Hello,

We sell and rent cleaning machines to factories, warehouses and campuses. We need a battery-powered ride-on floor sweeper that a driver uses by day and that also works without a driver at night, in yards and halls closed to the public. Please plan for 200 a year. It is a middle-priced machine, so cost matters, but not before reliability.

It should sweep a path 1,400 mm wide at up to 6 km/h, for four hours on a charge at a mean draw of 1,000 W. Our charging points are 48 V. It carries a driver of 1,000 N and 400 N of litter, with at least 100 litres of room for it. One person must be able to empty it without lifting the load.

The sites are outdoors as well as indoors, with rain, dry dust, kerbs, posts and short 8 % ramps. The machine must not raise a dust cloud, and catching a post with the sweeping gear must not break it. It has to turn round in a 2.5 m aisle without reversing, and stop within 1 m from full speed under the driver's foot.

For delivery by tail lift, please keep it under 2 m long and under 600 kg empty.

When it drives itself it must notice people and obstacles ahead. Anyone must be able to stop it from the driver's place and from behind. Our customers' own staff change the sweeping parts and any filter, so that should need nothing beyond a key or a coin.

Kind regards

The designer's answer:

**What the yard asks of it**

The empty mass is estimated at 380 kg, but a sum of the pieces may reach 435 kg. I size with 505 kg, which leaves 70 kg for the changes still to come. Driver, litter and water tanks four fifths full bring it to about 735 kg, or 7.2 kN. If the mass lies about 330 mm ahead of the rear axle, the front wheel carries 7.2 × 330/907 = 2.6 kN and each rear wheel 2.3 kN. I double these for bumps and add half the wheel's load sideways.

**Four choices that fix the layout**

| Problem | Chosen | Rejected, and why |
|---|---|---|
| 2.5 m aisle | One driven front wheel, steered ±85°: turns in about 2.2 m | Two front wheels with 45° of lock: about 3.5 m |
| 1.4 m path | 700 mm roller, and a 550 mm disc brush at each front corner | A 1.4 m roller: the body would be wider than the path, and could not reach a kerb |
| Dust | Fan and filter over the bin, which draw air through the roller's tunnel; water mist ahead of the side brushes | Suction alone: the side brushes work outside the tunnel |
| 60 kg of bin and litter | A bin on wheels that rolls out behind | A powered tipping lift: it would tip the litter out as well, but adds cost and mass |

The roller throws litter over its top into the bin behind it. Four lithium iron phosphate batteries, each of 12.8 V and 100 Ah, lie under the seat. Lead costs less, but a set that fits there gives about 4.1 kWh when new, and a shift of 4.0 kWh would soon wear it out. The lithium set holds 5.12 kWh. It takes no charge in frost, so it must be charged where it is warmer. The wheel drive would charge it too as it brakes, so the traction controller must be set to feed nothing back, and the driverless stops tested that way.

**Torque and force on each axis**

| Axis | Needed | Available |
|---|---|---|
| Traction | 8 % ramp plus 2 % rolling: 720 N × 0.15 m = 108 N m | 100 N m continuous, 250 peak |
| Steering, standing | 0.8 × 2,600 N × 0.031 m = 64 N m | 80 N m, 160 peak |
| Roller lift | 13 kg × 9.81 × 233/66 = 450 N, lowered | 1,000 N |
| Side brush lift | 7 kg × 9.81 × 170/35 = 334 N, raised | 1,000 N |
| Roller, about 830 rpm | to be tested | 7.5 N m, 15 peak |
| Side brushes, 100 rpm | to be tested | 8 N m, 16 peak |
| Fan, 2,900 rpm | to be tested | 0.8 N m |
| Filter shaker | plate and motor weigh about 30 N | 220 N from a 0.25 kg eccentric, 9 mm off centre |

The servo reaches the fork through a 44:18 gear pair and a 3:1 chain. At 80 N m the chain pulls 80/0.061 = 1.3 kN. The hand wheel turns the same shaft without a clutch. The price is effort: standing still, the rim needs about 64/3/0.138 = 155 N, plus the servo's drag.

The lift screws lock themselves. Their pins lie in 10 mm slots, so brushes and roller float on the floor. Each side brush hangs on a sprung swivel. Lowered and struck, it swings in 21°, which brings its disc inside the body's line.

**The load path from wheel to frame**

The front wheel hangs on a one-legged fork, so that it can be changed from the free side. The leg's weakest section, at the crown, is 104 × 15 mm. It takes 5.2 kN × 69.5 mm plus 1.3 kN × 315 mm, 770 N m, which gives 198 MPa. The rear axle posts, 90 × 15 mm, see 216 MPa at the foot of their stays. Both are S355; S235 would leave almost nothing. These sums cover single bumps only. A stronger steel gives welds no longer life, so fatigue there and at the stub axles' 25 mm shoulders has to be worked out before release.

The kingpin runs in two tapered bearings in a head tube. The tube is welded into a 6 mm channel above and a plate below, which close the section at the front beam.

**Materials and processes at 200 a year**

This volume doesn't pay for press tools, so most pieces are flat or folded sheet.

| Pieces | Material | Process, and what it asks |
|---|---|---|
| Sills, beam, cross members | S235 box tube, 3 mm | Sawn square, welded |
| Plates, walls, doors, brackets | S235 | Laser, bent; pressed-in nuts in thin sheet |
| Fork, kingpin, stub axles, posts | S355 | Laser or turned, welded |
| Head tube, roller bosses | S235 | Turned; bearing seats bored after welding |
| Steering shafts, gears, spindles | C45 | Turned, gears hobbed |
| Drum hubs | Cast iron | Turned |
| Brush hubs, roller pulley | Aluminium 6061-T6 | Turned |
| Bin skins | DC01, 1.5 mm | Laser, bent, welded |
| Hood sides, column cowl | HDPE | Rotationally moulded; even wall, round corners |
| Top and rear covers | ASA, 3 mm | Vacuum formed; 4° and 12° of draft |
| Skirts, seals | NBR, foam | Die cut |

The hollow hood sides hold the water, which saves a separate tank. Nine kiss-offs tie the flat walls of each. On each, one screw fixes the lower front corner; the others stand in slots that point there and allow 0.5 % of shrinkage.

**Emptying by hand**

The latched bin hangs on four track rollers, 50 mm higher than when it stands on its own wheels. Unlatched, it comes down 20° skids. Holding it back takes 60 × 9.81 × sin 20° = 200 N at the handle. Let go, it would run at the person's feet, so it needs a one-way damper, whose force has to be worked out for the full bin, as has a mount that lets go of the bin at the foot of the skids. The same slope squeezes the foam seals as the bin goes home.

**Running without a driver**

A tower at the nose carries a satellite antenna and two lidars. One looks level; the other dips 18° and meets the floor about 1.7 m ahead. Six ultrasonic sensors watch front and rear. Stop buttons on the dash and the rear wall cut traction, steering, brushes, fan and lifts.

The loom runs under the deck and up the column. The wheel drive's cable hangs in a loop beside the fork, and welded stops end the steering at 87° to protect it. Hoses join both tanks to one pump, which feeds two nozzles.

**Assembly and service**

The frame is welded and coated first. Fork and steering follow, then roller, rear wheels and side brushes. The nose and deck drop over the column as one unit. Filter, electrics, hood and seat come next, and bin and doors last.

A side brush is held by three hand knobs. The roller comes out to the left, behind the door, three cover knobs and one arm knob. The filter slides out rearwards once the bin is rolled away and two covers are off, each held by four hand knobs.

**Check against the brief**

The bin's opening wall, stiffened floor edge and stub axles, its damper with the mount, the raised side brushes' free swing or guard, the bumper and the contact strips are not yet in the model below, and all must be made before the machine is released.

| Target | Verdict |
|---|---|
| 1,400 mm path | To be tested: 1,399 mm raised, about 1,392 mm lowered, before the pressed bristles splay; if that adds less than 4 mm a side, the swivels must move outward |
| 6 km/h | Met: 107 rpm on a 300 mm tyre |
| 4 h at 1,000 W, 48 V | To be tested in the cold, where the cells give less: 4 × 12.8 V × 100 Ah = 5.12 kWh, and 80 % of that, 4.1 kWh, when aged, for the 4.0 needed. Whether the 48 V charging points can be set for lithium, to 57.6 V, has to be checked |
| Driver, 1,000 N | To be tested: a 3 mm plate with folded sides spans the battery bay |
| Litter, 400 N | To be tested: about 50 MPa in the bin's floor, but it may sag 8 mm, and rolled out it stands only 12 mm above the ground |
| 100 litres | To be tested: 137 litres gross, but only 77 below the mouth's lip; the roller must fill the rest, or the lip has to be raised |
| Emptied by one person | Not met: about 200 N to let the bin down, but the litter must then be tipped or scooped out of it. The wall below its mouth must open, so that litter can be raked out at ground level, and the floor's front edge, which it now holds up, must be stiffened. The front axle, which would bar the rake's way, must become a stub on each side; the wall's seal, the floor's sag and the raking have to be tested |
| Dust, rain | To be tested |
| Struck brush survives | To be tested lowered. Raised, it has no free swing in the model, so room for one, or a guard, must be added |
| Kerbs | Met for sweeping along them: the lowered brushes reach about 188 mm outside the doors. Driving over them is open: the tunnel's plates hang 45 mm above the floor, and the buyer must be asked what height is wanted |
| 8 % ramp | To be tested: the torque is enough for short ramps, but grip in the wet is open |
| 2.5 m aisle | Met: about 2.2 m, as the outer brush sweeps 1.37 m round the turning point, which starts 0.78 m from the wall |
| Stop within 1 m | To be tested: two 120 N m drums give 1.6 kN, so 0.64 m on the level, but 1.0 m down an 8 % ramp, without the brakes' delay. The pedal must therefore close the wheel drive's brake too |
| Under 2 m long | Met as drawn: about 1.75 m, which leaves 0.25 m for the bumper |
| Under 600 kg | Met: 380 kg estimated, 435 kg at worst, and 505 kg if the changes still to come add the 70 kg that I allow them |
| Obstacles ahead | To be tested |
| Stops at both places | Met: one latching button on the dash, one on the rear wall 988 mm above the floor |
| Parts changed with a key or coin | To be tested: knobs and a coin are enough, but the roller's cover has to be tilted out under the sill |
| Middle price | Not costed: the pieces have yet to be priced at 200 a year |

There is no contact bumper and no sensor on the flanks, so driverless work stays in closed areas. Staff can be struck there too: a bumper round the nose and contact strips on both flanks, which a wall beside the brush does not touch, must act on the stop circuit, with the driverless speed set by tested stopping distances. How far the bumper must give has to be worked out from these, and it must reach past the tower's foot, which stands 64 mm ahead of the nose.

A shift takes 78 % of the lithium set's charge when it is new, and nearly all of it once the cells have aged to 80 %; then the set is due for change. One weak spot stays open: the bin's rear axle crosses its inside, where string can catch, so it must become two stubs like the front one.

design.py (build123d, millimetres) builds the pieces and their assembly, and ends with product, the parts list, where each made piece names the folder of its shop programs. Its other words: bodies: what moves as one, the first standing still; joins: how the copies of a body hold; joints: a tree, each at 0 in the pose drawn; stops: copies that meet at the end of a range; loops: pins that close a linkage; couples: gears, screws, belts and cables; followers: pushed along until they touch; rolls: how it runs on the floor; springs: their two ends; cables: drawn only; order: each copy with the way it comes from, and how far; show: about six seconds of the product at work; along: threaded on before the wire is fixed; carries: the load of its use; yearly: how many are made in a year; spec: the ratings, loads, sizes and flows of such a product; drives: what moves each axis. Part 1 of 6:

FILE: design.py
"""Autonomous ride-on floor sweeper. The rear axle is at x = 0, the nose points to -x, the left side is -y."""
from functools import cache
from math import acos, atan2, copysign, cos, degrees, hypot, pi, radians, sin, sqrt, tan

from build123d import *


# ---------------------------------------------------------------- main sizes
SIDES = (-1, 1)
DECK, UNDER = 445, 442  # top and underside of deck and floor
SILL_OUT, SILL_IN, SILL_LOW, SILL_END = 500, 460, 362, 266  # body width
SKIN, SKIN_OUT = 3, 508  # nose and door fronts stand proud of the sills
WALL_IN, WALL_OUT, WALL_END = 355, 360, 255  # side plates of the brush tunnel
BEAM_FRONT, BEAM = -760, 40  # front beam
CROSS_X = (-592, -252)  # cross members under the batteries
TYRE, TRACK = 300, 900
AXLE = TYRE / 2
KINGPIN_X, STEER = -907.5, 85  # the chain's 36 links close at 92.5 from the steering shaft
SHAFT_X, CARDAN_Z, RAKE = -1000, 595, 12  # foot of the steering shaft
BRUSH_X, BRUSH_Y, BRUSH_Z, BRUSH_D, BRUSH_LEAN = -970, 425, 78, 550, 3
ROLLER_D, ROLLER_LENGTH = 300, 700
# Degrees that the arms drop: until new bristles touch the floor; to work, where they bend by 12 mm (side brush) and 7 mm (roller); and at most, as they wear
BRUSH_TOUCH, BRUSH_WORK, BRUSH_DROP = 17.5, 21, 30  # at work a brush pitches 4 degrees, and bears from the kerb to inside the roller's end
ROLLER_TOUCH, ROLLER_WORK, ROLLER_DROP = 11.8, 13.5, 16.5
FLOAT = 10  # slots at the actuators' rods let a side brush ride up by 45 mm and the roller by 33
PIVOT, ROLLER, ROLLER_MOTOR = (-640, 200), (-397, 200), (-667, 303)
FLAP_PIVOT, FLAP_SWING = (-572, 115), 60  # the flap hangs shut by its weight
HOOD_IN, HOOD_OUT, HOOD_TOP, HOOD_BACK = 360, 495, 1065, 272
SEAT_Z, FRONT_WALL_X, REAR_WALL_X = 765, -590, 243
HOPPER_FRONT, HOPPER_BACK, HOPPER_HALF, HOPPER_LOW, HOPPER_TOP = -224.5, 358, 322.7, 62, 433
CLEAR = {3: 3.4, 4: 4.5, 5: 5.5, 6: 6.6, 8: 9, 10: 11}  # clearance holes, ISO 273
PRESS, BEARING_PRESS = 0.03, 0.015  # interference of cups and bushes, N7, and of ball bearings, M7
CLINCH, PANEL_PLAY = {4: 5.4, 5: 6.4, 6: 8.7}, 0.5  # holes for self-clinching nuts; play round a threaded switch or sensor
LOOM_HOLE, LEAD_HOLE = 31, 10  # for the cable bushes
SHIM, SOCKET = 1, 12  # room left between welded walls and what goes between them; height of a motor's socket

# ---------------------------------------------------------------- sketch and feature helpers
CUT, KEEP = Mode.SUBTRACT, Mode.INTERSECT
X, Y, Z = Vector(1, 0, 0), Vector(0, 1, 0), Vector(0, 0, 1)


def polar(r, degrees, centre=(0, 0)):
    return centre[0] + r * cos(radians(degrees)), centre[1] + r * sin(radians(degrees))


def ring_of(n, r, start=0, centre=(0, 0)):
    return [polar(r, start + 360 * k / n, centre) for k in range(n)]


def grid(us, vs):
    return [(u, v) for u in us for v in vs]


def both(v, about=0):
    return about - v, about + v


def rect(u0, u1, v0, v1, r=0):
    return [(u0, v0, r), (u1, v0, r), (u1, v1, r), (u0, v1, r)]


def mirrored(half):
    """An outline that is symmetric about its first coordinate's axis, from its half."""
    return [*half, *[(u, -v, *r) for u, v, *r in reversed(half)]]


def shifted(corners, by, closed=True):
    """Corners (u, v, radius) moved to the left of their line, each with the angle that the line turns there."""
    at, moved = [Vector(*c[:2]) for c in corners], []
    for k, p in enumerate(at):
        before = (p - at[k - 1] if closed or k else at[1] - p).normalized()
        after = (at[(k + 1) % len(at)] - p).normalized() if closed or k < len(at) - 1 else before
        turn = atan2(before.cross(after).Z, before.dot(after))
        q = p + Z.cross(before) * by - before * by * tan(turn / 2)
        r = corners[k][2] if len(corners[k]) > 2 else 0
        moved.append((q.X, q.Y, max(r - copysign(1, turn) * by, 0) if r else 0, turn))
    return moved


def outline(corners, grow=0):
    """A sketch through corners (u, v) or (u, v, radius), larger all round by grow."""
    if sum(c[3] for c in shifted(corners, 0)) < 0:
        corners = corners[::-1]
    corners = shifted(corners, -grow)
    at, bends, edges = [Vector(*c[:2]) for c in corners], [], []
    for k, (_, _, r, turn) in enumerate(corners):
        back, on = (at[k - 1] - at[k]).normalized(), (at[(k + 1) % len(at)] - at[k]).normalized()
        reach = r * tan(abs(turn) / 2)
        crown = at[k] + (back + on).normalized() * (r / cos(turn / 2) - r) if reach > 1e-6 else None
        bends.append((at[k] + back * reach, crown, at[k] + on * reach))
    for (start, crown, end), following in zip(bends, bends[1:] + bends[:1]):
        if crown is not None:
            edges.append(Edge.make_three_point_arc(start, crown, end))
        if (following[0] - end).length > 1e-6:
            edges.append(Edge.make_line(end, following[0]))
    return Face(Wire(edges))


def across(axis, at):
    """The sketch plane across an axis: x has (y, z), y has (x, z), z has (x, y); a plane is offset."""
    if isinstance(axis, Plane):
        return axis.offset(at), axis.z_dir
    return {"x": (Plane.YZ.offset(at), X), "y": (Plane.XZ.offset(-at), Y), "z": (Plane.XY.offset(at), Z)}[axis]


def push(axis, start, end, sketches, mode):
    plane, way = across(axis, min(start, end))
    extrude([plane * s for s in sketches], abs(end - start), dir=way, mode=mode)


def slab(axis, start, end, *outlines, mode=Mode.ADD):
    """Extrudes outlines along an axis."""
    push(axis, start, end, [outline(o) for o in outlines], mode)


def rod(axis, start, end, d, places=((0, 0),), mode=Mode.ADD):
    """Extrudes circles along an axis."""
    push(axis, start, end, [Pos(*p) * Face(Wire.make_circle(d / 2)) for p in places], mode)


def holes(axis, start, end, d, places=((0, 0),)):
    rod(axis, start, end, d, places, CUT)


def block(x0, x1, y0, y1, z0, z1, r=0, mode=Mode.ADD):
    slab("z", z0, z1, rect(x0, x1, y0, y1, r), mode=mode)


def folded(axis, start, end, path, t, r=None):
    """Sheet of thickness t to the left of a path (to the right if t is negative), bent at the inner radius r."""
    corners = [(u, v, (path[k][2] if len(path[k]) > 2 else r or abs(t)) + abs(t) * (turn * t > 0) if turn else 0)
               for k, (u, v, _, turn) in enumerate(shifted([p[:2] for p in path], 0, False))]
    slab(axis, start, end, corners + [c[:3] for c in shifted(corners, t, False)][::-1])


def cut_square(skin, t):
    """Gives a sheet that was trimmed at a slant the square edges that the laser leaves, from the faces of its outer skin."""
    add(Solid.thicken(Shell(skin), -t), mode=Mode.REPLACE)


def spun(section, mode=Mode.ADD):
    """Revolves a half section (radius, z) about z."""
    revolve(Plane.XZ * outline(section), Axis.Z, mode=mode)


def stepped(steps, edge, inside=False):
    """The line (radius, z) of steps (d, z0, z1), with a chamfer on each edge that stands out."""
    line, way = [], 1 if inside else -1
    for k, (d, z0, z1) in enumerate(steps):
        free = [not 0 <= j < len(steps) or (steps[j][0] - d) * way > 2 * edge for j in (k - 1, k + 1)]
        line += [(d / 2 + way * edge, z0), (d / 2, z0 + edge)] if free[0] else [(d / 2, z0)]
        line += [(d / 2, z1 - edge), (d / 2 + way * edge, z1)] if free[1] else [(d / 2, z1)]
    return line


def turned(outside, bore=(), edge=0.5):
    """A turned body about z from its outer steps and those of its through bore."""
    inner = stepped(bore, edge, True) if bore else [(0, outside[0][1]), (0, outside[-1][2])]
    spun(stepped(outside, edge) + inner[::-1])


def frustum(plane, corners, height, flare, grow=0, mode=Mode.ADD):
    """A boss or a recess: corners on the plane, widening by flare degrees along the plane's normal."""
    floor, slope = grow * tan(radians(45 - flare / 2)), tan(radians(flare))
    loft([plane.offset(-grow) * outline(corners, floor), plane.offset(height) * outline(corners, floor + (height + grow) * slope)], ruled=True, mode=mode)


def hub_at(x, y, z, way=Z):
    """A place whose z points along way, and whose x stays in the product's x where it can."""
    way = Vector(way).normalized()
    return Plane((x, y, z), x_dir=Y if abs(way.X) > 0.99 else X - way * way.X, z_dir=way).location


def on(axis, at, places, way=1):
    """Places on the plane across an axis, with their z along it (way 1) or against it (way -1)."""
    plane, along = across(axis, at)
    return [hub_at(*plane.from_local_coords((u, v, 0)), along * way) for u, v in places]


def outward(y, places):
    """The same places (x, z) on the left and on the right, facing out."""
    return [p for s in SIDES for p in on("y", s * y, places, s)]


def inward(y, places):
    return [p for s in SIDES for p in on("y", s * y, places, -s)]


def within(frames, places):
    return [f * p for f in frames for p in places]


def point(place, x=0, y=0, z=0):
    return tuple((place * Pos(x, y, z)).position)


def in_plan(p, y=0):
    return p[0], y, p[1]


def heading(place, x=0, y=0, z=1):
    return tuple(Vector(point(place, x, y, z)) - place.position)


def slot(a, b, d):
    """The outline of a slot or a link of width d, from centre a to centre b."""
    way = (Vector(*b) - Vector(*a)).normalized() * d / 2
    side = Z.cross(way)
    return [(p.X, p.Y, d / 2) for p in (Vector(*a) - way - side, Vector(*b) + way - side, Vector(*b) + way + side, Vector(*a) - way + side)]


def wrap(a, ra, b, rb, grow=0):
    """The sketch inside a belt that runs round two circles."""
    line, spread = degrees(atan2(b[1] - a[1], b[0] - a[0])), degrees(acos((ra - rb) / hypot(b[0] - a[0], b[1] - a[1])))
    first = [polar(ra + grow, line + t, a) for t in (spread, 180, -spread)]
    second = [polar(rb + grow, line + t, b) for t in (-spread, 0, spread)]
    return Face(Wire([Edge.make_three_point_arc(*first), Edge.make_line(first[2], second[0]), Edge.make_three_point_arc(*second), Edge.make_line(second[2], first[0])]))


def bent_bar(points, radius, d, wall=0):
    """Rod or tube along straight runs between points, with bends of one radius."""
    with BuildLine() as line:
        FilletPolyline(*points, radius=radius)
    start = Plane(points[0], z_dir=Vector(points[1]) - Vector(points[0]))
    sweep(start * Face(Wire.make_circle(d / 2), [Wire.make_circle(d / 2 - wall)] if wall else []), line.wire())


def box_tube(axis, start, end, us, vs, wall=3):
    slab(axis, start, end, rect(*us, *vs, 2 * wall))
    slab(axis, start, end, rect(us[0] + wall, us[1] - wall, vs[0] + wall, vs[1] - wall, wall), mode=CUT)


def involute(module, teeth, backlash):
    """The sketch of a 20 degree spur gear with a tooth on +x."""
    pitch = module * teeth / 2
    base, root, tip = pitch * cos(radians(20)), pitch - 1.25 * module, pitch + module
    unwound = lambda r: tan(a := acos(min(base / r, 1))) - a
    half = lambda r: degrees((pi * module / 2 - backlash) / (2 * pitch) + unwound(pitch) - unwound(r))
    radii, edges = [max(base, root) + (tip - max(base, root)) * k / 4 for k in range(5)], []
    for turn in (360 * k / teeth for k in range(teeth)):
        up, down = [polar(r, turn - half(r)) for r in radii], [polar(r, turn + half(r)) for r in radii[::-1]]
        feet = [polar(root, turn + t) for t in (-half(root), half(root), 360 / teeth - half(root))]
        edges += [Edge.make_spline([Vector(*p) for p in up]), Edge.make_line(up[-1], down[0]), Edge.make_spline([Vector(*p) for p in down]), Edge.make_line(feet[1], feet[2])]
        if base > root:
            edges += [Edge.make_line(feet[0], up[0]), Edge.make_line(down[-1], feet[1])]
    return Face(Wire(edges))


def hexagon(flats):
    return ring_of(6, flats / sqrt(3))


def tapped(d, places, depth, male=False, pitch=None):
    """Threads that run from each place against its z."""
    pitch = pitch or {3: 0.5, 4: 0.7, 5: 0.8, 6: 1, 8: 1.25, 10: 1.5, 12: 1.75, 16: 2}[d]
    return [{"male": male, "d": d, "pitch": pitch, "from": point(p), "to": point(p, z=-depth)} for p in places]


# ---------------------------------------------------------------- standard parts
AT = {}  # the places of each piece's copies
FLATS = {5: 8, 6: 10, 8: 13, 10: 16, 12: 18, 16: 24, 20: 30}
HEADS = {"ISO7380": {4: (7.6, 2.2), 5: (9.5, 2.75), 6: (10.5, 3.3), 8: (14, 4.4)}, "ISO4762": {3: (5.5, 3), 4: (7, 4), 5: (8.5, 5), 6: (10, 6), 8: (13, 8)},
         "ISO4017": {6: (10, 4), 8: (13, 5.3), 10: (16, 6.4)}}
NUTS = {"ISO4035": {8: (4, 0), 12: (6, 0), 20: (10, 0)}, "ISO7040": {5: (4.7, 1.5), 8: (6.8, 2.4), 12: (10.8, 3.6), 16: (14.8, 4.8)}}
WASHERS = {"ISO7089": {12: (13, 24, 2.5), 20: (21, 37, 3)}, "DIN7349": {12: (13, 30, 6)}, "ISO7093": {5: (5.3, 15, 1.2), 6: (6.4, 18, 1.6)}, "DIN137": {8: (8.4, 16, 0.5)}}
BEARINGS = {"6204": (20, 28.6, 47, 14), "6205": (25, 33.6, 52, 15), "32007": (35, 48, 62, 18)}  # bore, inner ring, outside, width
CLIPS = {8: (6, 12, 0.7), 12: (9, 18.5, 1.1)}  # DIN 6799 by the pin's diameter: groove, outside, thickness


def make_screw(norm, d, length):
    head, height = HEADS[norm][d]
    with BuildPart() as screw:
        spun([(0, -length), (0.4 * d, -length), (d / 2, 0.1 * d - length), (d / 2, 0), (0, 0)])
        if norm == "ISO4017":
            slab("z", 0, height, hexagon(head))
        else:
            dome = [(head / 2, height), (0, height)] if norm == "ISO4762" else [(head / 2, 0.15 * height), (0.45 * head, 0.4 * height), (0.2 * head, height), (0, height)]
            spun([(0, 0), (head / 2, 0), *dome])
            slab("z", 0.45 * height, height, hexagon(0.55 * d), mode=CUT)
    return screw.part


def make_nut(norm, d):
    height, collar = NUTS[norm][d]
    with BuildPart() as nut:
        slab("z", 0, height, hexagon(FLATS[d]))
        if collar:
            rod("z", height, height + collar, 0.9 * FLATS[d])
        holes("z", 0, height + collar, d)
    return nut.part


def make_ring(bore, d, height):
    with BuildPart() as ring:
        spun(rect(bore / 2, d / 2, 0, height))
    return ring.part


def make_clinch_nut(d):
    body, height = {4: (7.9, 2), 5: (8.7, 2), 6: (11, 4)}[d]
    with BuildPart() as nut:
        spun([(d / 2, -0.9), (CLINCH[d] / 2, -0.9), (CLINCH[d] / 2, 0), (body / 2, 0), (body / 2, height), (d / 2, height)])
    return nut.part


def make_cable_bush(hole, wall):
    """It snaps into a hole from z = 0; its barb catches behind the wall."""
    r = hole / 2
    with BuildPart() as bush:
        spun([(r - 1.2, 1.5), (r + 2, 1.5), (r + 2, 0), (r, 0), (r, -wall - 0.1), (r + 0.4, -wall - 0.1), (r - 0.4, -wall - 2.5), (r - 1.2, -wall - 2.5)])
    return bush.part


def make_panel_nut(d):
    """The notched ring nut that clamps a switch, sensor or lock to its panel."""
    with BuildPart() as nut:
        spun(rect(d / 2, d / 2 + 3.5, 0, 5))
        holes("z", 0, 5, 3, ring_of(6, d / 2 + 4))
    return nut.part


def fine_thread(d, length, male=True):
    """The 1.5 mm thread of a panel part, or of its nut."""
    return tapped(d, [Pos(0, 0, 0 if male else length)], length, male, 1.5)


def backing(places, t):
    """Places on the far face of a panel, facing away from it."""
    return within(places, [Pos(0, 0, -t) * Rot(180, 0, 0)])


def make_washer(norm, d):
    return make_ring(*WASHERS[norm][d])


def race(size, play=0):
    _, ring, _, width = BEARINGS[size]
    r, low, high = ring / 2 + play, width / 3 - play, 2 * width / 3 + play
    return [(r, width), (r, high), (r + 3, high), (r + 3, low), (r, low), (r, 0)]


def make_inner_ring(size):
    bore, _, _, width = BEARINGS[size]
    with BuildPart() as ring:
        spun([(bore / 2, 0), (bore / 2, width), *race(size)])
    return ring.part


def make_outer_ring(size):
    _, _, d, width = BEARINGS[size]
    with BuildPart() as ring:
        spun([(d / 2, 0), (d / 2, width), *race(size, 0.05)])
    return ring.part


def make_tapered_ring(size, cone):
    """The cone or the cup of a tapered roller bearing; the cone comes out toward z = 0."""
    bore, _, d, width = BEARINGS[size]
    large, small = d / 2 - 2, d / 2 - 7
    with BuildPart() as ring:
        spun([(bore / 2, 0), (large - 0.03, 0), (small - 0.03, width), (bore / 2, width)] if cone else [(large, 0), (d / 2, 0), (d / 2, width), (small, width)])
    return ring.part


def make_set_screw(d, length):
    with BuildPart() as screw:
        turned([(d, -length, 0)], edge=0.45)
        slab("z", -0.4 * length, 0, hexagon(d / 2), mode=CUT)
    return screw.part


def make_spring_pin(d, length):
    with BuildPart() as pin:
        turned([(d, -length / 2, length / 2)], [(0.6 * d, -length / 2, length / 2)], 0.2)
    return pin.part


def make_clevis_pin(d, grip):
    groove, _, t = CLIPS[d]
    with BuildPart() as pin:
        turned([(d - 0.05, -grip - t - 2.5, -grip - t - 0.05), (groove, -grip - t - 0.05, -grip), (d - 0.05, -grip, 0), (d + 5, 0, 3)], edge=0.2)
    return pin.part


def make_clip(d):
    groove, outside, t = CLIPS[d]
    with BuildPart() as clip:
        spun(rect(groove / 2, outside / 2, 0, t))
        slab("z", 0, t, [(0, -0.4 * groove), (outside, -0.4 * groove), (outside, 0.4 * groove), (0, 0.4 * groove)], mode=CUT)
    return clip.part


def make_flanged_bush():
    with BuildPart() as bush:
        turned([(14, -11, 0), (20, 0, 1)], [(12.02, -11, 1)], 0.2)
    return bush.part


def make_key(width, height, length):
    with BuildPart() as key:
        slab("z", 0, height, rect(-length / 2, length / 2, -width / 2, width / 2, width / 2))
    return key.part


def keyway(d, width, depth, z, length):
    """A DIN 6885 keyway on the +x side of a shaft along z."""
    slab("x", d / 2 - depth, d / 2, rect(-width / 2, width / 2, z - length / 2, z + length / 2, width / 2), mode=CUT)


def key_at(d, depth, z):
    return Plane((d / 2 - depth, 0, z), x_dir=Z, z_dir=X).location


def make_knurled_knob(length):
    with BuildPart() as knob:
        turned([(6, -length, 0), (14, 0, 9), (24, 9, 19)])
    return knob.part


def make_star_knob(d, length, size=40):
    with BuildPart() as knob:
        turned([(d, -length, 0), (0.45 * size, 0, 0.3 * size)])
        slab("z", 0.3 * size, 0.55 * size, [(*polar(size * (0.3 if k % 2 else 0.62), 36 * k), size / 9) for k in range(10)])
    return knob.part


# ---------------------------------------------------------------- welded frame
HERE = [Pos()]
BEAM_BACK = BEAM_FRONT + BEAM
LOOM_Y, PEDAL_Y, PEDAL_CABLE_Z, LIFT_Y = 85, (-230, 215), 424, -160
NOSE_BOLT, DECK_SCREWS = (-610, 393), grid([-815], both(112))
TOWER_SCREWS = grid((-1135, -1090), both(85))
DUST_WINDOW = rect(-150, 215, -275, 275, 15)
FLOOR_END, LATCH_Y = 292, 205
STRAP_FEET, FRONT_WALL_FEET = grid((-549, -183), both(172)), grid([-564], both(110))
FLOOR_LOOM = grid([-551], (-310, -270, -230, 230, 310))
LAMP_Y, LAMP_Z, LAMP_LEAD = 425, 685, (346, 488)
TAIL_LAMP_SCREWS, TAIL_LAMP_SLOT = 80, 1.5  # the slots take up the shrinkage of the moulding between its two inserts
TANK_OUTLET, TANK_FOOT = (-520, 410), (220, LAMP_Y)
PUMP, PUMP_Z, PUMP_FEET = (-380, 410), UNDER - 8, grid(both(45), both(33))
BEARING_BOLTS, BEARING_FLANGE = 71, 8  # KFL004 flange units
BRAKE_BOLTS = ring_of(3, 33, 90)
COVER_KNOBS = [(-571, 290), (-400, 384), (-217, 290)]
SKIRT_X, SKIRT_SCREWS = (-583, -213), grid((-570, -398, -226), [72])
SKIRT_ROW = (-300, -100, 100, 300)
HINGE_X, HINGE_Z, HINGE_REACH, HINGE_PITCH, HINGE_LIFT = -234, (138, 310), 19, 31, 6
DOOR_LOW, ARCH = 92, 160
WELL_X, BRAKE_SLEEVE = (-182, 168), (387, 320)


def make_sill():
    with BuildPart() as sill:
        box_tube("x", BEAM_FRONT + 3, SILL_END, both(BEAM / 2), (SILL_LOW, UNDER))
        holes("y", *both(BEAM / 2), 8, [NOSE_BOLT])
    return sill.part


AT["Sill"] = [Pos(0, s * (SILL_IN + BEAM / 2), 0) for s in SIDES]


def make_sill_cap():
    with BuildPart() as cap:
        slab("x", 0, 3, rect(-BEAM / 2, BEAM / 2, SILL_LOW, UNDER, 6))
    return cap.part


AT["Sill cap"] = [Pos(x, s * (SILL_IN + BEAM / 2), 0) for s in SIDES for x in (BEAM_FRONT, SILL_END)]


LOOM_Z, BRUSH_LOOM_Y, HOSE_Y = 402, 330, 375
PEDAL_CABLES, SPRING_Z, HOOK_HOLE = grid((PEDAL_Y[0], *both(11, PEDAL_Y[1])), [PEDAL_CABLE_Z]), 404, 3.5
BEAM_HOLES = {LOOM_HOLE: grid((-BRUSH_LOOM_Y, -LOOM_Y, BRUSH_LOOM_Y, HOSE_Y), [LOOM_Z]), CLEAR[8]: PEDAL_CABLES}
SPRING_HOOKS = [(v, SPRING_Z) for y in PEDAL_Y for v in both(3.5, y)]  # a spring's hook goes in at one hole and out at the next


def make_front_beam():
    with BuildPart() as beam:
        box_tube("y", -SILL_IN, SILL_IN, (BEAM_FRONT, BEAM_BACK), (SILL_LOW, UNDER))
        for d, places in BEAM_HOLES.items():
            holes("x", BEAM_FRONT, BEAM_BACK, d, places)
        holes("x", BEAM_FRONT, BEAM_FRONT + 3, HOOK_HOLE, SPRING_HOOKS)
    return beam.part


AT["Front beam"] = HERE


def make_cross_member():
    with BuildPart() as member:
        box_tube("y", -SILL_IN, SILL_IN, both(BEAM / 2), (UNDER - BEAM, UNDER))
    return member.part


AT["Cross member"] = [Pos(x, 0, 0) for x in CROSS_X]


HEAD_HALF, HEAD_FRONT, HEAD_T, HEAD_TUBE_D = 140, -1150, 6, 75
HEAD_LOOM = [(-863, -LOOM_Y)]
HORN = (-820, 402)


def chain_slot(centre, d):
    """The steering shaft's bearings slide forward in these slots to tension the chain"""
    return slot((centre[0] - 3, centre[1]), (centre[0] + 1, centre[1]), d)


def make_head_channel():
    with BuildPart() as channel:
        folded("x", HEAD_FRONT, BEAM_FRONT, [(-HEAD_HALF, SILL_LOW), (-HEAD_HALF, UNDER), (HEAD_HALF, UNDER), (HEAD_HALF, SILL_LOW)], -HEAD_T, 8)
        slab("y", -HEAD_HALF, HEAD_HALF, [(HEAD_FRONT, SILL_LOW), (HEAD_FRONT, 395), (-930, SILL_LOW)], mode=CUT)
        holes("z", UNDER - HEAD_T, UNDER, HEAD_TUBE_D + 0.4, [(KINGPIN_X, 0)])
        slab("z", UNDER - HEAD_T, UNDER, chain_slot((SHAFT_X, 0), 24), *[chain_slot((SHAFT_X, y), CLEAR[8]) for y in both(BEARING_BOLTS / 2)], mode=CUT)
        holes("z", UNDER - HEAD_T, UNDER, LOOM_HOLE, HEAD_LOOM)
        holes("y", -HEAD_HALF, 0, CLEAR[8], [HORN])
        holes("z", UNDER - HEAD_T, UNDER, 6, DECK_SCREWS)
        holes("z", UNDER - HEAD_T, UNDER, CLEAR[6], TOWER_SCREWS)
    return channel.part


AT["Head channel"] = HERE


PEG_RADIUS, PEG_D = 70, 20  # steering stop


def make_head_gusset():
    with BuildPart() as gusset:
        edge = KINGPIN_X - PEG_RADIUS * cos(radians(STEER + 2)) + PEG_D / 2
        slab("z", SILL_LOW + 4, SILL_LOW + 10, rect(edge, BEAM_FRONT, HEAD_T - HEAD_HALF, HEAD_HALF - HEAD_T))
        rod("z", SILL_LOW + 4, SILL_LOW + 10, 108, [(KINGPIN_X, 0)])
        holes("z", SILL_LOW, UNDER, HEAD_TUBE_D + 0.4, [(KINGPIN_X, 0)])
    return gusset.part


AT["Head gusset"] = HERE


HEAD_LOW, HEAD_HIGH = 345, 455
HEAD_TUBE = [(HEAD_TUBE_D, HEAD_LOW, HEAD_HIGH)], [(62 - PRESS, HEAD_LOW, HEAD_LOW + 18), (55, HEAD_LOW + 18, HEAD_HIGH - 18), (62 - PRESS, HEAD_HIGH - 18, HEAD_HIGH)]  # seats for 32007


def make_turned(steps):
    with BuildPart() as piece:
        turned(*steps)
    return piece.part


AT["Head tube"] = [Pos(KINGPIN_X, 0, 0)]


GUIDES, GUIDE_D = [(-60, 240), (225, 320)], 30  # the rollers that the hopper rides on; its front skids pass under the rear pair


def axle_holes(start, end):
    holes("y", start, end, 35.3, [(0, AXLE)])
    holes("y", start, end, CLEAR[8], [(u, AXLE + v) for u, v in BRAKE_BOLTS])


def side_plate(inset):
    """What both side plates share: the tab for the cross shaft, the flap's pivot, the hopper's rollers, the stub axle and the brake. The front edge reaches inset under the cross member."""
    front, notch = CROSS_X[0] + BEAM / 2, both(BEAM / 2, CROSS_X[1])
    slab("y", 0, WALL_OUT - WALL_IN, [(front, UNDER), (notch[0], UNDER), (notch[0], UNDER - BEAM), (notch[1], UNDER - BEAM), (notch[1], UNDER), (WALL_END, UNDER), (WALL_END, 45, 10),
                                      (-612, 45, 10), (-612, 160, 10), (-692, 172, 15), (-692, 234, 15), (front - inset, 234, 10), (front - inset, UNDER - BEAM), (front, UNDER - BEAM)])
    holes("y", 0, 5, 30, [PIVOT])
    holes("y", 0, 5, CLEAR[8], grid(both(BEARING_BOLTS / 2, PIVOT[0]), [PIVOT[1]]))
    holes("y", 0, 5, 8.3, [FLAP_PIVOT])
    holes("y", 0, 5, 12.2, GUIDES)
    axle_holes(0, 5)


ROLLER_LOW = polar(ROLLER[0] - PIVOT[0], -ROLLER_DROP, PIVOT)


def make_left_plate():
    with BuildPart() as plate:
        side_plate(11)
        slab("y", 0, 5, [(-556, 40), (-241, 40), (-241, 360, 155), (-556, 360, 155)], mode=CUT)
        holes("y", 0, 5, 5, COVER_KNOBS)
        holes("y", 0, 5, 13, SKIRT_SCREWS[::2])  # room for the cover's nuts
    return plate.part


AT["Left plate"] = [Pos(0, -WALL_OUT, 0)]


def make_right_plate():
    with BuildPart() as plate:
        side_plate(3)  # the roller's motor swings past it
        slab("y", 0, 5, slot(ROLLER, ROLLER_LOW, 68), mode=CUT)
        holes("y", 0, 5, 5, SKIRT_SCREWS)
    return plate.part


AT["Right plate"] = [Pos(0, WALL_IN, 0)]


TUNNEL_FRONT, TUNNEL_BACK, MOUTH = -566, -232, rect(-300, 300, 270, 390, 10)


def make_tunnel_front():
    with BuildPart() as wall:
        low, notch = 87, 128  # it laps over the flap's inside, down to the skirt
        folded("y", -WALL_IN, WALL_IN, [(TUNNEL_FRONT, low), (TUNNEL_FRONT, 320), (-447, UNDER - 2.3)], 3)
        slab("x", TUNNEL_FRONT - 3, TUNNEL_FRONT, *[rect(s * 341, s * WALL_IN, 102, notch) for s in SIDES], mode=CUT)  # for the flap's lugs and pins
    return wall.part


AT["Tunnel front"] = HERE


def make_tunnel_back():
    with BuildPart() as wall:
        slab("x", TUNNEL_BACK - 3, TUNNEL_BACK, rect(-WALL_IN, WALL_IN, 58, UNDER - BEAM))
        slab("x", TUNNEL_BACK - 3, TUNNEL_BACK, MOUTH, mode=CUT)
        holes("x", TUNNEL_BACK - 3, TUNNEL_BACK, CLINCH[6], grid(SKIRT_ROW, [SKIRT_SCREWS[0][1]]))
    return wall.part


AT["Tunnel back"] = HERE


OVERTRAVEL = 1.5  # the hopper goes so far past its latched place, for the hooks to drop in


def make_hopper_stop():
    # It ends the squeeze of the mouth seal
    with BuildPart() as stop:
        slab("y", -2.5, 2.5, rect(TUNNEL_BACK, HOPPER_FRONT - OVERTRAVEL, 150, 210))
    return stop.part


AT["Hopper stop"] = [Pos(0, y, 0) for y in both(316)]


TANK_CORNER, TANK_SCATTER = (-562, DECK), 0.005  # a tank stands on the floor, located by its lowest front screw; how far its sizes stray


def tank_slot(centre, corner=TANK_CORNER):
    """A tank's other screws stand in slots that point at its fixed corner, for its shrinkage and warmth"""
    travel = round(TANK_SCATTER * span(centre, corner), 1)
    return slot(toward(centre, corner, travel), toward(centre, corner, -travel), CLEAR[8])


def make_floor():
    with BuildPart() as floor:
        slab("z", UNDER, DECK, mirrored([(CROSS_X[0], SILL_OUT - 4), (SILL_END + 3, SILL_OUT - 4), (SILL_END + 3, 260), (FLOOR_END, 235, 10)]))
        slab("z", UNDER, DECK, DUST_WINDOW, *[rect(260, 280, *both(5, y)) for y in both(LATCH_Y)], mode=CUT)
        holes("z", UNDER, DECK, CLINCH[6], STRAP_FEET + FRONT_WALL_FEET)
        holes("z", UNDER, DECK, LOOM_HOLE, FLOOR_LOOM + grid([TANK_OUTLET[0]], both(TANK_OUTLET[1])))
        slab("z", UNDER, DECK, *[tank_slot((TANK_FOOT[0], y), (TANK_CORNER[0], y)) for y in both(TANK_FOOT[1])], mode=CUT)
    return floor.part


AT["Floor"] = HERE


def make_pump_pad():
    with BuildPart() as pad:
        block(-55, 55, -42, 42, 0, UNDER - PUMP_Z, 6)
        holes("z", 0, UNDER - PUMP_Z, 5, PUMP_FEET)
    return pad.part


AT["Pump pad"] = [Pos(*PUMP, PUMP_Z)]


def make_well_wall():
    with BuildPart() as wall:
        slab("x", -2, 2, [(WALL_OUT, DOOR_LOW), (SILL_OUT - SKIN, DOOR_LOW), (SILL_OUT - SKIN, SILL_LOW), (SILL_IN, SILL_LOW), (SILL_IN, UNDER), (WALL_OUT, UNDER)])
        holes("x", -2, 2, CLEAR[8], [BRAKE_SLEEVE])  # for the brake cable's adjuster
    return wall.part


AT["Well wall"] = [Pos(x + 2, 0, 0) * Rot(0, 0, turn) for turn in (180, 0) for x in WELL_X]


def hinge_screws(side):
    return [(HINGE_X + side * HINGE_REACH, z + v) for z in HINGE_Z for v in both(HINGE_PITCH / 2)]


def make_wheel_panel():
    with BuildPart() as panel:
        slab("y", 0, SKIN, rect(HINGE_X + 2, WELL_X[1] + 4, DOOR_LOW, SILL_LOW + 0.8))
        slab("y", 0, SKIN, rect(-ARCH, ARCH, AXLE - ARCH - 100, AXLE + ARCH, ARCH), mode=CUT)
        holes("y", 0, SKIN, CLINCH[6], hinge_screws(1))
    return panel.part


AT["Wheel panel"] = [Pos(0, -SILL_OUT, 0), Pos(0, SILL_OUT - SKIN, 0)]


def make_rear_gusset():
    with BuildPart() as gusset:
        slab("y", -2, 2, [(WELL_X[1] + 4, SILL_LOW), (SILL_END - 2, SILL_LOW), (212, 262, 40), (186, 238), (WELL_X[1] + 4, 238)])
    return gusset.part


AT["Rear gusset"] = [Pos(0, s * (SILL_IN + BEAM / 2), 0) for s in SIDES]


DOOR_STOP = rect(*both(20, NOSE_BOLT[0]), 350, 420, 3)
STOP_FACE = SKIN_OUT - SKIN - SHIM


def make_door_stop():
    with BuildPart() as stop:
        slab("y", 0, STOP_FACE - SILL_OUT, DOOR_STOP)
        holes("y", 0, STOP_FACE - SILL_OUT, 8, [NOSE_BOLT])
    return stop.part


AT["Door stop"] = [Pos(0, -STOP_FACE, 0), Pos(0, SILL_OUT, 0)]


def make_nose_shim():
    # It is pushed up between the door stop and the nose, once that is in place
    with BuildPart() as shim:
        slab("y", 0, SHIM, DOOR_STOP)
        holes("y", 0, SHIM, CLEAR[10], [NOSE_BOLT])
    return shim.part


AT["Nose shim"] = [Pos(0, -STOP_FACE - SHIM, 0), Pos(0, STOP_FACE, 0)]


POST_T, POST_HALF = 15, 45


def make_axle_post():
    with BuildPart() as post:
        slab("y", 0, POST_T, [(-POST_HALF, UNDER), (POST_HALF, UNDER), (POST_HALF, AXLE - 55, 35), (-POST_HALF, AXLE - 55, 35)])
        axle_holes(0, POST_T)
    return post.part


AT["Axle post"] = [Pos(0, -WALL_OUT - POST_T, 0), Pos(0, WALL_OUT, 0)]


def make_axle_stay():
    with BuildPart() as stay:
        slab("x", -4, 4, [(WALL_OUT + POST_T, 305), (SILL_IN, SILL_LOW + 6), (SILL_IN, UNDER), (WALL_OUT + POST_T, UNDER)])
    return stay.part


AT["Axle stay"] = [Rot(0, 0, turn) for turn in (180, 0)]


AXLE_SEAT = WALL_OUT + POST_T - TRACK / 2
STUB_AXLE = [(35, -95, AXLE_SEAT), (40, AXLE_SEAT, -30), (32, -30, -24), (25, -24, 16), (16, 16, 45)]  # z from the middle of the tyre; seats for 6205, thread M16
REAR_WHEELS = [Pos(0, s * TRACK / 2, AXLE) * Rot(0, 0, 90 + 90 * s) * Rot(90, 0, 0) for s in SIDES]
AT["Stub axle"] = REAR_WHEELS


def make_guide_stud():
    with BuildPart() as stud:
        turned([(12, -25, 0), (23, 0, 0.6), (16, 0.6, 14.6), (23, 14.6, 15.2)], edge=0.2)
    return stud.part


AT["Guide stud"] = inward(WALL_IN, GUIDES)
AT["Guide roller"] = within(AT["Guide stud"], [Pos(0, 0, 0.7)])
GUIDE_THREAD, GUIDE_SPACER = 13, 10  # a KR30's stud is plain for 12 mm; the spacer brings its nut on to the thread
AT["Guide spacer"] = outward(WALL_OUT, GUIDES)
AT["Guide nut, thread lock"] = outward(WALL_OUT + GUIDE_SPACER, GUIDES)


# Each side brush has a frame of its own: the middle of the bristle tips, leaning outward.
BRUSHES = [Pos(BRUSH_X, s * BRUSH_Y, BRUSH_Z) * Rot(-s * BRUSH_LEAN, 0, 0) for s in SIDES]
BEAM_FACE, SWIVEL_D, SWIVEL_Z = BEAM_FRONT - BRUSH_X, 32, (289, 343)
SWIVEL = (BEAM_FACE - SWIVEL_D / 2, 0)
SWIVEL_SLEEVE = [(SWIVEL_D, *SWIVEL_Z)], [(14 - PRESS, SWIVEL_Z[0], SWIVEL_Z[0] + 13), (13, SWIVEL_Z[0] + 13, SWIVEL_Z[1] - 13), (14 - PRESS, SWIVEL_Z[1] - 13, SWIVEL_Z[1])]
SWIVELS = within(BRUSHES, [Pos(*SWIVEL, 0)])
AT["Swivel sleeve"] = SWIVELS
SWIVEL_TOP, SWIVEL_SPRING_Y, LUG_REACH = SWIVEL_Z[1] + 1.5, 46, 14
HANDED = [f * Pos(0, 0, SWIVEL_TOP + 2.5) * Rot(90 - 90 * s, 0, 0) for f, s in zip(BRUSHES, SIDES)]  # on the middle of the swivel's top plate, with y outward


def make_spring_lug():
    with BuildPart() as lug:
        tip, (near, far) = BEAM_FACE - LUG_REACH, both(9, SWIVEL_SPRING_Y)
        slab("z", -2.5, 2.5, [(BEAM_FACE, near), (BEAM_FACE, far), (tip, far, 4), (tip, near, 4)])
        holes("z", -3, 3, 5, [(tip + 6, SWIVEL_SPRING_Y)])
    return lug.part


AT["Spring lug"] = HANDED


LIFT_EYE, LIFT_TOP, HANGER_GAP = (-712, 222), (-692, 392), 45


def make_lift_hanger():
    with BuildPart() as hanger:
        slab("y", -2.5, 2.5, [(BEAM_BACK, 370), (-676, 376, 14), (-676, 408, 14), (BEAM_BACK, 430)])
        holes("y", -3, 3, 8.3, [LIFT_TOP])
    return hanger.part


AT["Lift hanger"] = [Pos(0, y, 0) for y in both(HANGER_GAP / 2 + 2.5, LIFT_Y)]


PEDAL_PIVOT = (-795, 355)


def make_pedal_lug():
    with BuildPart() as lug:
        slab("y", -2.5, 2.5, [(BEAM_FRONT, 370), (BEAM_FRONT, 398), (-790, 385), (-816, 356, 12), (-794, 336, 12)])
        holes("y", -3, 3, 8.3, [PEDAL_PIVOT])
    return lug.part


AT["Pedal lug"] = [Pos(0, v, 0) for y in PEDAL_Y for v in both(6, y)]


BRAKE_SWITCH, SWITCH_TAB_Y = (-835, 380), PEDAL_Y[1] + 21  # ahead of the pedal's arm, clear of wires and spring; the arm covers it and opens it before the brake bites


def make_switch_tab():
    with BuildPart() as tab:
        (x, z), half = BRAKE_SWITCH, 12
        slab("y", 0, 3, [(BEAM_FRONT, z - half), (BEAM_FRONT, z + half), (x - half, z + half, half), (x - half, z - half, half)])
        holes("y", 0, 3, 12 + PANEL_PLAY, [BRAKE_SWITCH])
    return tab.part


AT["Switch tab"] = [Pos(0, SWITCH_TAB_Y, 0)]
AT["Brake switch"] = on("y", PEDAL_Y[1] + 5, [BRAKE_SWITCH])
AT["Brake switch nut"] = on("y", SWITCH_TAB_Y, [BRAKE_SWITCH], -1) + on("y", SWITCH_TAB_Y + 3, [BRAKE_SWITCH])


FLAP_CABLE, FLAP_STOP_Z = (-600, -322), 225


def make_cable_stop():
    with BuildPart() as stop:
        slab("z", 0, 5, [(TUNNEL_FRONT - 3, -14), (FLAP_CABLE[0] - 11, -11, 10), (FLAP_CABLE[0] - 11, 11, 10), (TUNNEL_FRONT - 3, 14)])
        holes("z", 0, 5, CLEAR[8], [(FLAP_CABLE[0], 0)])
    return stop.part


AT["Cable stop"] = [Pos(0, FLAP_CABLE[1], FLAP_STOP_Z)]


# The column stands on the head channel; COLUMN lies on the universal joint with z along the upper shaft.
COLUMN = Plane((SHAFT_X, 0, CARDAN_Z), x_dir=(cos(radians(RAKE)), 0, -sin(radians(RAKE))), z_dir=(sin(radians(RAKE)), 0, cos(radians(RAKE))))
COLUMN_FRONT, COLUMN_HALF, COLUMN_T, COWL_TOP, COWL_WALL, CAP_T = -1053, 104, 3, 442, 4, 10
WEB_TOP, TOWER_LEADS = 860, (0, 800)
CAP_LOW = COWL_TOP - COWL_WALL - CAP_T
SHELF_Z, SHELF_SCREWS, DASH_SCREWS = 532, grid((-1025, -960), [508]), grid(both(45), both(80))


def raked(u, s):
    p = COLUMN.from_local_coords((u, 0, s))
    return p.X, p.Z


def make_column_side():
    with BuildPart() as side:
        slab("y", 0, COLUMN_T, [(COLUMN_FRONT, UNDER), (-935, UNDER), (-935, 640), raked(55, CAP_LOW), raked(-55, CAP_LOW), (-1030, WEB_TOP), (COLUMN_FRONT, WEB_TOP)])
        slab("y", 0, COLUMN_T, *[chain_slot(p, CLEAR[6]) for p in SHELF_SCREWS], mode=CUT)
    return side.part


AT["Column side"] = [Pos(0, -COLUMN_HALF, 0), Pos(0, COLUMN_HALF - COLUMN_T, 0)]


def make_column_web():
    with BuildPart() as web:
        slab("x", COLUMN_FRONT, COLUMN_FRONT + COLUMN_T, rect(*both(COLUMN_HALF - COLUMN_T), UNDER, WEB_TOP))
        holes("x", COLUMN_FRONT, COLUMN_FRONT + COLUMN_T, LOOM_HOLE, [TOWER_LEADS])
    return web.part


AT["Column web"] = HERE


def make_column_cap():
    with BuildPart() as cap:
        block(-62, 62, -114, 114, CAP_LOW, CAP_LOW + CAP_T, 8)
        holes("z", CAP_LOW, COWL_TOP, 24)
        holes("z", CAP_LOW, COWL_TOP, 8, grid([0], both(BEARING_BOLTS / 2)))
        holes("z", CAP_LOW, COWL_TOP, 6, DASH_SCREWS)
    return cap.part


AT["Column cap"] = [COLUMN.location]


FILTER_X, FILTER_Y, FILTER_H, FILTER_Z = 401, 580, 80, 540
FILTER_TOP, FILTER_RAIL = FILTER_Z + FILTER_H, FILTER_Z + FILTER_H + 8
BOX_FRONT, BOX_HALF, BOX_TOP = REAR_WALL_X - FILTER_X - 2, FILTER_Y / 2 + 2, 712
LID_SCREWS = grid((-135, 40, 215), both(310))
COVER_TOP, COVER_WALL, COVER_KNOB = 1105, 3, (224, 298)
REAR_COVER_SCREWS, FILTER_SCREWS = grid(both(342), (560, 830)), grid(both(200), (FILTER_Z - 13, FILTER_TOP + 20))
FILTER_WINDOW = rect(-BOX_HALF, BOX_HALF, FILTER_Z, FILTER_RAIL + 1)
TRAY_SCREWS, TRAY_COVER_SCREWS = grid((-22, 205), (-288, -22)), grid([100], (-288, -22))
TANK_REAR, TANK_BACK, TANK_FRONT = (218, 960), (-80, 1000), grid([TANK_CORNER[0]], (500, 720))  # inserts in the hood sides


def make_filter_box():
    with BuildPart() as box:
        folded("z", DECK, BOX_TOP, [(REAR_WALL_X, -BOX_HALF), (BOX_FRONT, -BOX_HALF), (BOX_FRONT, BOX_HALF), (REAR_WALL_X, BOX_HALF)], 2)
    return box.part


AT["Filter box"] = HERE


def make_filter_shelf():
    with BuildPart() as shelf:
        slab("z", FILTER_Z - 2, FILTER_Z, mirrored([(BOX_FRONT, BOX_HALF, 3), (REAR_WALL_X, BOX_HALF)]))
        block(BOX_FRONT + 20, REAR_WALL_X - 20, 20 - BOX_HALF, BOX_HALF - 20, FILTER_Z - 2, FILTER_Z, 8, CUT)
    return shelf.part


AT["Filter shelf"] = HERE


def make_filter_rail():
    # The filter slides in 5 mm clear of it; in the last 27 mm its ramp presses the far end down on the gasket, by 3 mm
    with BuildPart() as rail:
        far, top = BOX_FRONT + 6, FILTER_RAIL + 10
        slab("y", 0, 8, [(far, FILTER_TOP), (far + 8, FILTER_TOP), (far + 48, FILTER_RAIL), (235, FILTER_RAIL), (235, top), (far, top)])
    return rail.part


AT["Filter rail"] = [Pos(0, -BOX_HALF, 0), Pos(0, BOX_HALF - 8, 0)]


def make_seat_post():
    # It takes the driver's weight from the back wall's lip to the floor
    with BuildPart() as post:
        box_tube("z", DECK, SEAT_Z - 3, both(10), both(10), 2)
    return post.part


AT["Seat post"] = [Pos(-155, y, 0) for y in both(340)]


RIM, RIM_WINDOW = mirrored([(BOX_FRONT - 6, 322, 8), (REAR_WALL_X, 322)]), rect(-135, 218, -268, 268, 10)
RIM_NUTS = (TRAY_SCREWS + TRAY_COVER_SCREWS)[::2]


def make_filter_rim():
    with BuildPart() as rim:
        slab("z", BOX_TOP, BOX_TOP + 3, RIM)
        slab("z", BOX_TOP, BOX_TOP + 3, RIM_WINDOW, mode=CUT)
        holes("z", BOX_TOP, BOX_TOP + 3, CLINCH[6], LID_SCREWS)
        holes("z", BOX_TOP, BOX_TOP + 3, 13, RIM_NUTS)  # room for the lid's nuts
    return rim.part


AT["Filter rim"] = HERE


REAR_STOP, REAR_SONARS = (250, 988), grid(both(320), [472])
TABS = (282, 314)  # the top cover rests on tabs, so that the distribution box's cover lifts out between them


def make_rear_wall():
    with BuildPart() as wall:
        back, top = REAR_WALL_X + 3, COVER_TOP - COVER_WALL
        folded("z", 900, 1010, [(195, -HOOD_IN), (back, -HOOD_IN), (back, HOOD_IN), (195, HOOD_IN)], 3)
        slab("x", REAR_WALL_X, back, rect(2 - HOOD_IN, HOOD_IN - 2, DECK, 892), rect(6 - HOOD_IN, HOOD_IN - 6, 892, 1015))
        slab("x", REAR_WALL_X, back, rect(*both(TABS[1]), 1015, top - 18))
        for side in SIDES:
            folded("y", side * TABS[0], side * TABS[1], [(back, top - 18), (back, top), (205, top)], 3, 6)
        slab("x", REAR_WALL_X, back, FILTER_WINDOW, mode=CUT)
        slab("x", REAR_WALL_X, back, *[slot((y, 727), (y, 783), 10) for y in range(176, 284, 13)], mode=CUT)  # the fan's outlet
        slab("x", REAR_WALL_X, back, *[slot((y, 832), (y, 862), 8) for y in range(40, 281, 40)], mode=CUT)  # vents, dry behind the rear cover
        holes("x", REAR_WALL_X, back, 22 + PANEL_PLAY, [REAR_STOP, *REAR_SONARS])
        holes("x", REAR_WALL_X, back, CLINCH[6], REAR_COVER_SCREWS + FILTER_SCREWS)
        holes("x", REAR_WALL_X, back, LEAD_HOLE, grid(both(LAMP_LEAD[0]), [LAMP_LEAD[1]]))
        slab("y", -HOOD_IN, HOOD_IN, tank_slot(TANK_REAR), mode=CUT)
        holes("z", top - 3, top, CLINCH[6], grid([COVER_KNOB[0]], both(COVER_KNOB[1])))
    return wall.part


AT["Rear wall"] = HERE


# ---------------------------------------------------------------- wheels and brakes
FRONT_WHEEL = Pos(KINGPIN_X, 0, AXLE) * Rot(90, 0, 0)
WHEELS = [*REAR_WHEELS, FRONT_WHEEL]
RIM_D, TREAD_BLOCKS, SIDEWALL_RINGS, WHEEL_BOLTS, HUB_D = 172, 18, (104, 113, 122), ring_of(6, 50), 68


def make_tyre():
    with BuildPart() as tyre:
        rings = [(r + u, z) for r in SIDEWALL_RINGS for u, z in ((-2.5, 50), (-1.5, 48.5), (1.5, 48.5), (2.5, 50))]
        half = [(RIM_D / 2, 44), (98, 50), *rings, (128, 50), (AXLE, 44, 10)]
        spun(mirrored(half))
        for side in SIDES:
            for turn in range(TREAD_BLOCKS):
                gap = Plane.XY.rotated((0, 0, 360 * (turn + 0.25 * side) / TREAD_BLOCKS))
                slab(gap, side * 12, side * 51, [(129, -4.5), (152, -8.5), (152, 8.5), (129, 4.5)], mode=CUT)
    return tyre.part


AT["Tyre"] = WHEELS


def make_wheel_rim():
    with BuildPart() as rim:
        r = RIM_D / 2
        spun([(HUB_D / 2 + 0.25, -10), (r - 4, -10), (r - 4, -44), (r, -44), (r, 44), (r - 4, 44), (r - 4, -4), (HUB_D / 2 + 0.25, -4)])
        holes("z", -10, -4, CLEAR[10], WHEEL_BOLTS)
        slab("z", -4, 0, *[ring_of(6, 6, 0, p) for p in ring_of(6, 70, 30)])  # the heads of the bolts that hold its two halves together
    return rim.part


AT["Wheel rim"] = WHEELS
AT["Wheel bolt, thread lock"] = within(WHEELS, on("z", -4, WHEEL_BOLTS))


DRUM_HUB = [(142, -53, -10), (HUB_D, -10, 25)], [(130, -53, -24), (52 - BEARING_PRESS, -24, -9), (46, -9, 2), (52 - BEARING_PRESS, 2, 25)]  # seats for 6205


def make_drum_hub():
    with BuildPart() as hub:
        turned(*DRUM_HUB)
        holes("z", -24, -10, 10, WHEEL_BOLTS)
    return hub.part


AT["Drum hub"] = REAR_WHEELS
AT["Hub bearing outer"] = within(REAR_WHEELS, [Pos(0, 0, -24), Pos(0, 0, 2)])
AT["Hub bearing inner"] = AT["Hub bearing outer"]
HUB_SPACER, HUB_WASHER = ([(32, -9, 2)], [(25.2, -9, 2)]), ([(32, 17, 23)], [(17, 17, 23)])
AT["Hub spacer"] = REAR_WHEELS
AT["Hub washer"] = REAR_WHEELS
AT["Hub nut"] = within(REAR_WHEELS, [Pos(0, 0, 23)])

# The cam, 10 x 14, lies between the shoes' ends without play. It closes the linings' 0.4 mm in 6.3 degrees, 8 mm of wire
BRAKE_CAM, BRAKE_ANCHOR, BRAKE_LEVER, CAM_HALF, SHOE_Z, BRAKE_BITE = (0, 56), (0, -58), 70, 5, (-52, -27), 6.3


def make_drum_brake():
    with BuildPart() as brake:
        turned([(88, AXLE_SEAT, -58), (150, -58, -55)], [(52, AXLE_SEAT, -68), (40.5, -68, -55)])
        rod("z", -55, SHOE_Z[1], 10, [BRAKE_ANCHOR])
        holes("z", AXLE_SEAT, AXLE_SEAT + 14, 8, BRAKE_BOLTS)
        holes("z", -58, -55, 10.05, [BRAKE_CAM])
    return brake.part


AT["Drum brake"] = REAR_WHEELS


SHOE_SPRING = (28, 35)  # where the return spring ends on a shoe


def make_brake_shoe():
    with BuildPart() as shoe:
        half, (x, y) = (SHOE_Z[1] - SHOE_Z[0]) / 2, SHOE_SPRING
        spun(rect(52, 64.6, -half, half))
        slab("z", -2, 2, rect(x, x + 18, *both(6, y)))
        slab("z", -half, half, [(-70, -70), (0.75, -70), (0.75, 0), (CAM_HALF, 0), (CAM_HALF, 70), (-70, 70)], mode=CUT)
        holes("z", -half, half, 10.05, [BRAKE_ANCHOR])
        holes("z", -2, 2, 3, [(x + 4, y)])
    return shoe.part

SHOES = within(REAR_WHEELS, [Pos(0, 0, sum(SHOE_Z) / 2)])
AT["Brake shoe"] = within(SHOES, [Pos(), Rot(0, 180, 0)])
AT["Shoe spring"] = within(SHOES, [hub_at(-SHOE_SPRING[0], SHOE_SPRING[1], 0, X)])


def make_brake_cam():
    with BuildPart() as cam:
        rod("z", -66, -52, 10, [BRAKE_CAM])
        block(-CAM_HALF, CAM_HALF, *both(7, BRAKE_CAM[1]), -54.8, SHOE_Z[1])
        slab("z", -66, -60, slot(BRAKE_CAM, (0, BRAKE_CAM[1] + BRAKE_LEVER), 16))
    return cam.part


AT["Brake cam"] = REAR_WHEELS
AT["Brake screw, thread lock"] = within(REAR_WHEELS, on("z", -95, BRAKE_BOLTS, -1))


# ---------------------------------------------------------------- fork and traction drive
STEERING = Pos(KINGPIN_X, 0, 0)
CROWN_LOW, FORK_T, LEG_Y, DRIVE_BOLTS = 315, 15, 62, ring_of(6, 68)


def make_fork_crown():
    with BuildPart() as crown:
        slab("z", CROWN_LOW, CROWN_LOW + FORK_T, [(55, LEG_Y + FORK_T + 8), (-55, LEG_Y + FORK_T + 8), (-104, 0, 22), (-50, -46, 20), (55, -46, 30)])
        holes("z", CROWN_LOW, CROWN_LOW + FORK_T, 40.4)
        holes("z", CROWN_LOW, CROWN_LOW + FORK_T, PEG_D + 0.4, [(-PEG_RADIUS, 0)])
    return crown.part


AT["Fork crown"] = [STEERING]


def make_fork_leg():
    with BuildPart() as leg:
        slab("y", LEG_Y, LEG_Y + FORK_T, [(-52, CROWN_LOW), (52, CROWN_LOW), (96, AXLE - 84, 80), (-96, AXLE - 84, 80)])
        holes("y", LEG_Y, LEG_Y + FORK_T, 110.4, [(0, AXLE)])
        holes("y", LEG_Y, LEG_Y + FORK_T, CLEAR[8], [(u, AXLE + v) for u, v in DRIVE_BOLTS])
    return leg.part


AT["Fork leg"] = [STEERING]


SPROCKET_TOP, CHAIN_Z = 480, 476.5
KINGPIN = [(40, CROWN_LOW, CROWN_LOW + FORK_T), (47, CROWN_LOW + FORK_T, HEAD_LOW), (35, HEAD_LOW, HEAD_HIGH - 1), (30, HEAD_HIGH - 1, SPROCKET_TOP - 1), (20, SPROCKET_TOP - 1, 497)]  # seats for 32007, thread M20 x 1.5
KINGPIN_KEY = (30, 8, 4, 466.5, 22)  # shaft, width, depth, middle, length


def make_keyed(steps, key):
    with BuildPart() as shaft:
        turned(steps)
        keyway(*key)
    return shaft.part


AT["Kingpin"] = [STEERING]
AT["Kingpin key"] = [STEERING * key_at(30, 4, KINGPIN_KEY[3])]


def make_steering_peg():
    with BuildPart() as peg:
        rod("z", CROWN_LOW, SILL_LOW + 12, PEG_D)
    return peg.part


AT["Steering peg"] = [Pos(KINGPIN_X - PEG_RADIUS, 0, 0)]
AT["Head bearing cup"] = [STEERING * Pos(0, 0, HEAD_LOW), STEERING * hub_at(0, 0, HEAD_HIGH, -Z)]
AT["Head bearing cone"] = AT["Head bearing cup"]
AT["Kingpin washer"] = [STEERING * Pos(0, 0, SPROCKET_TOP)]
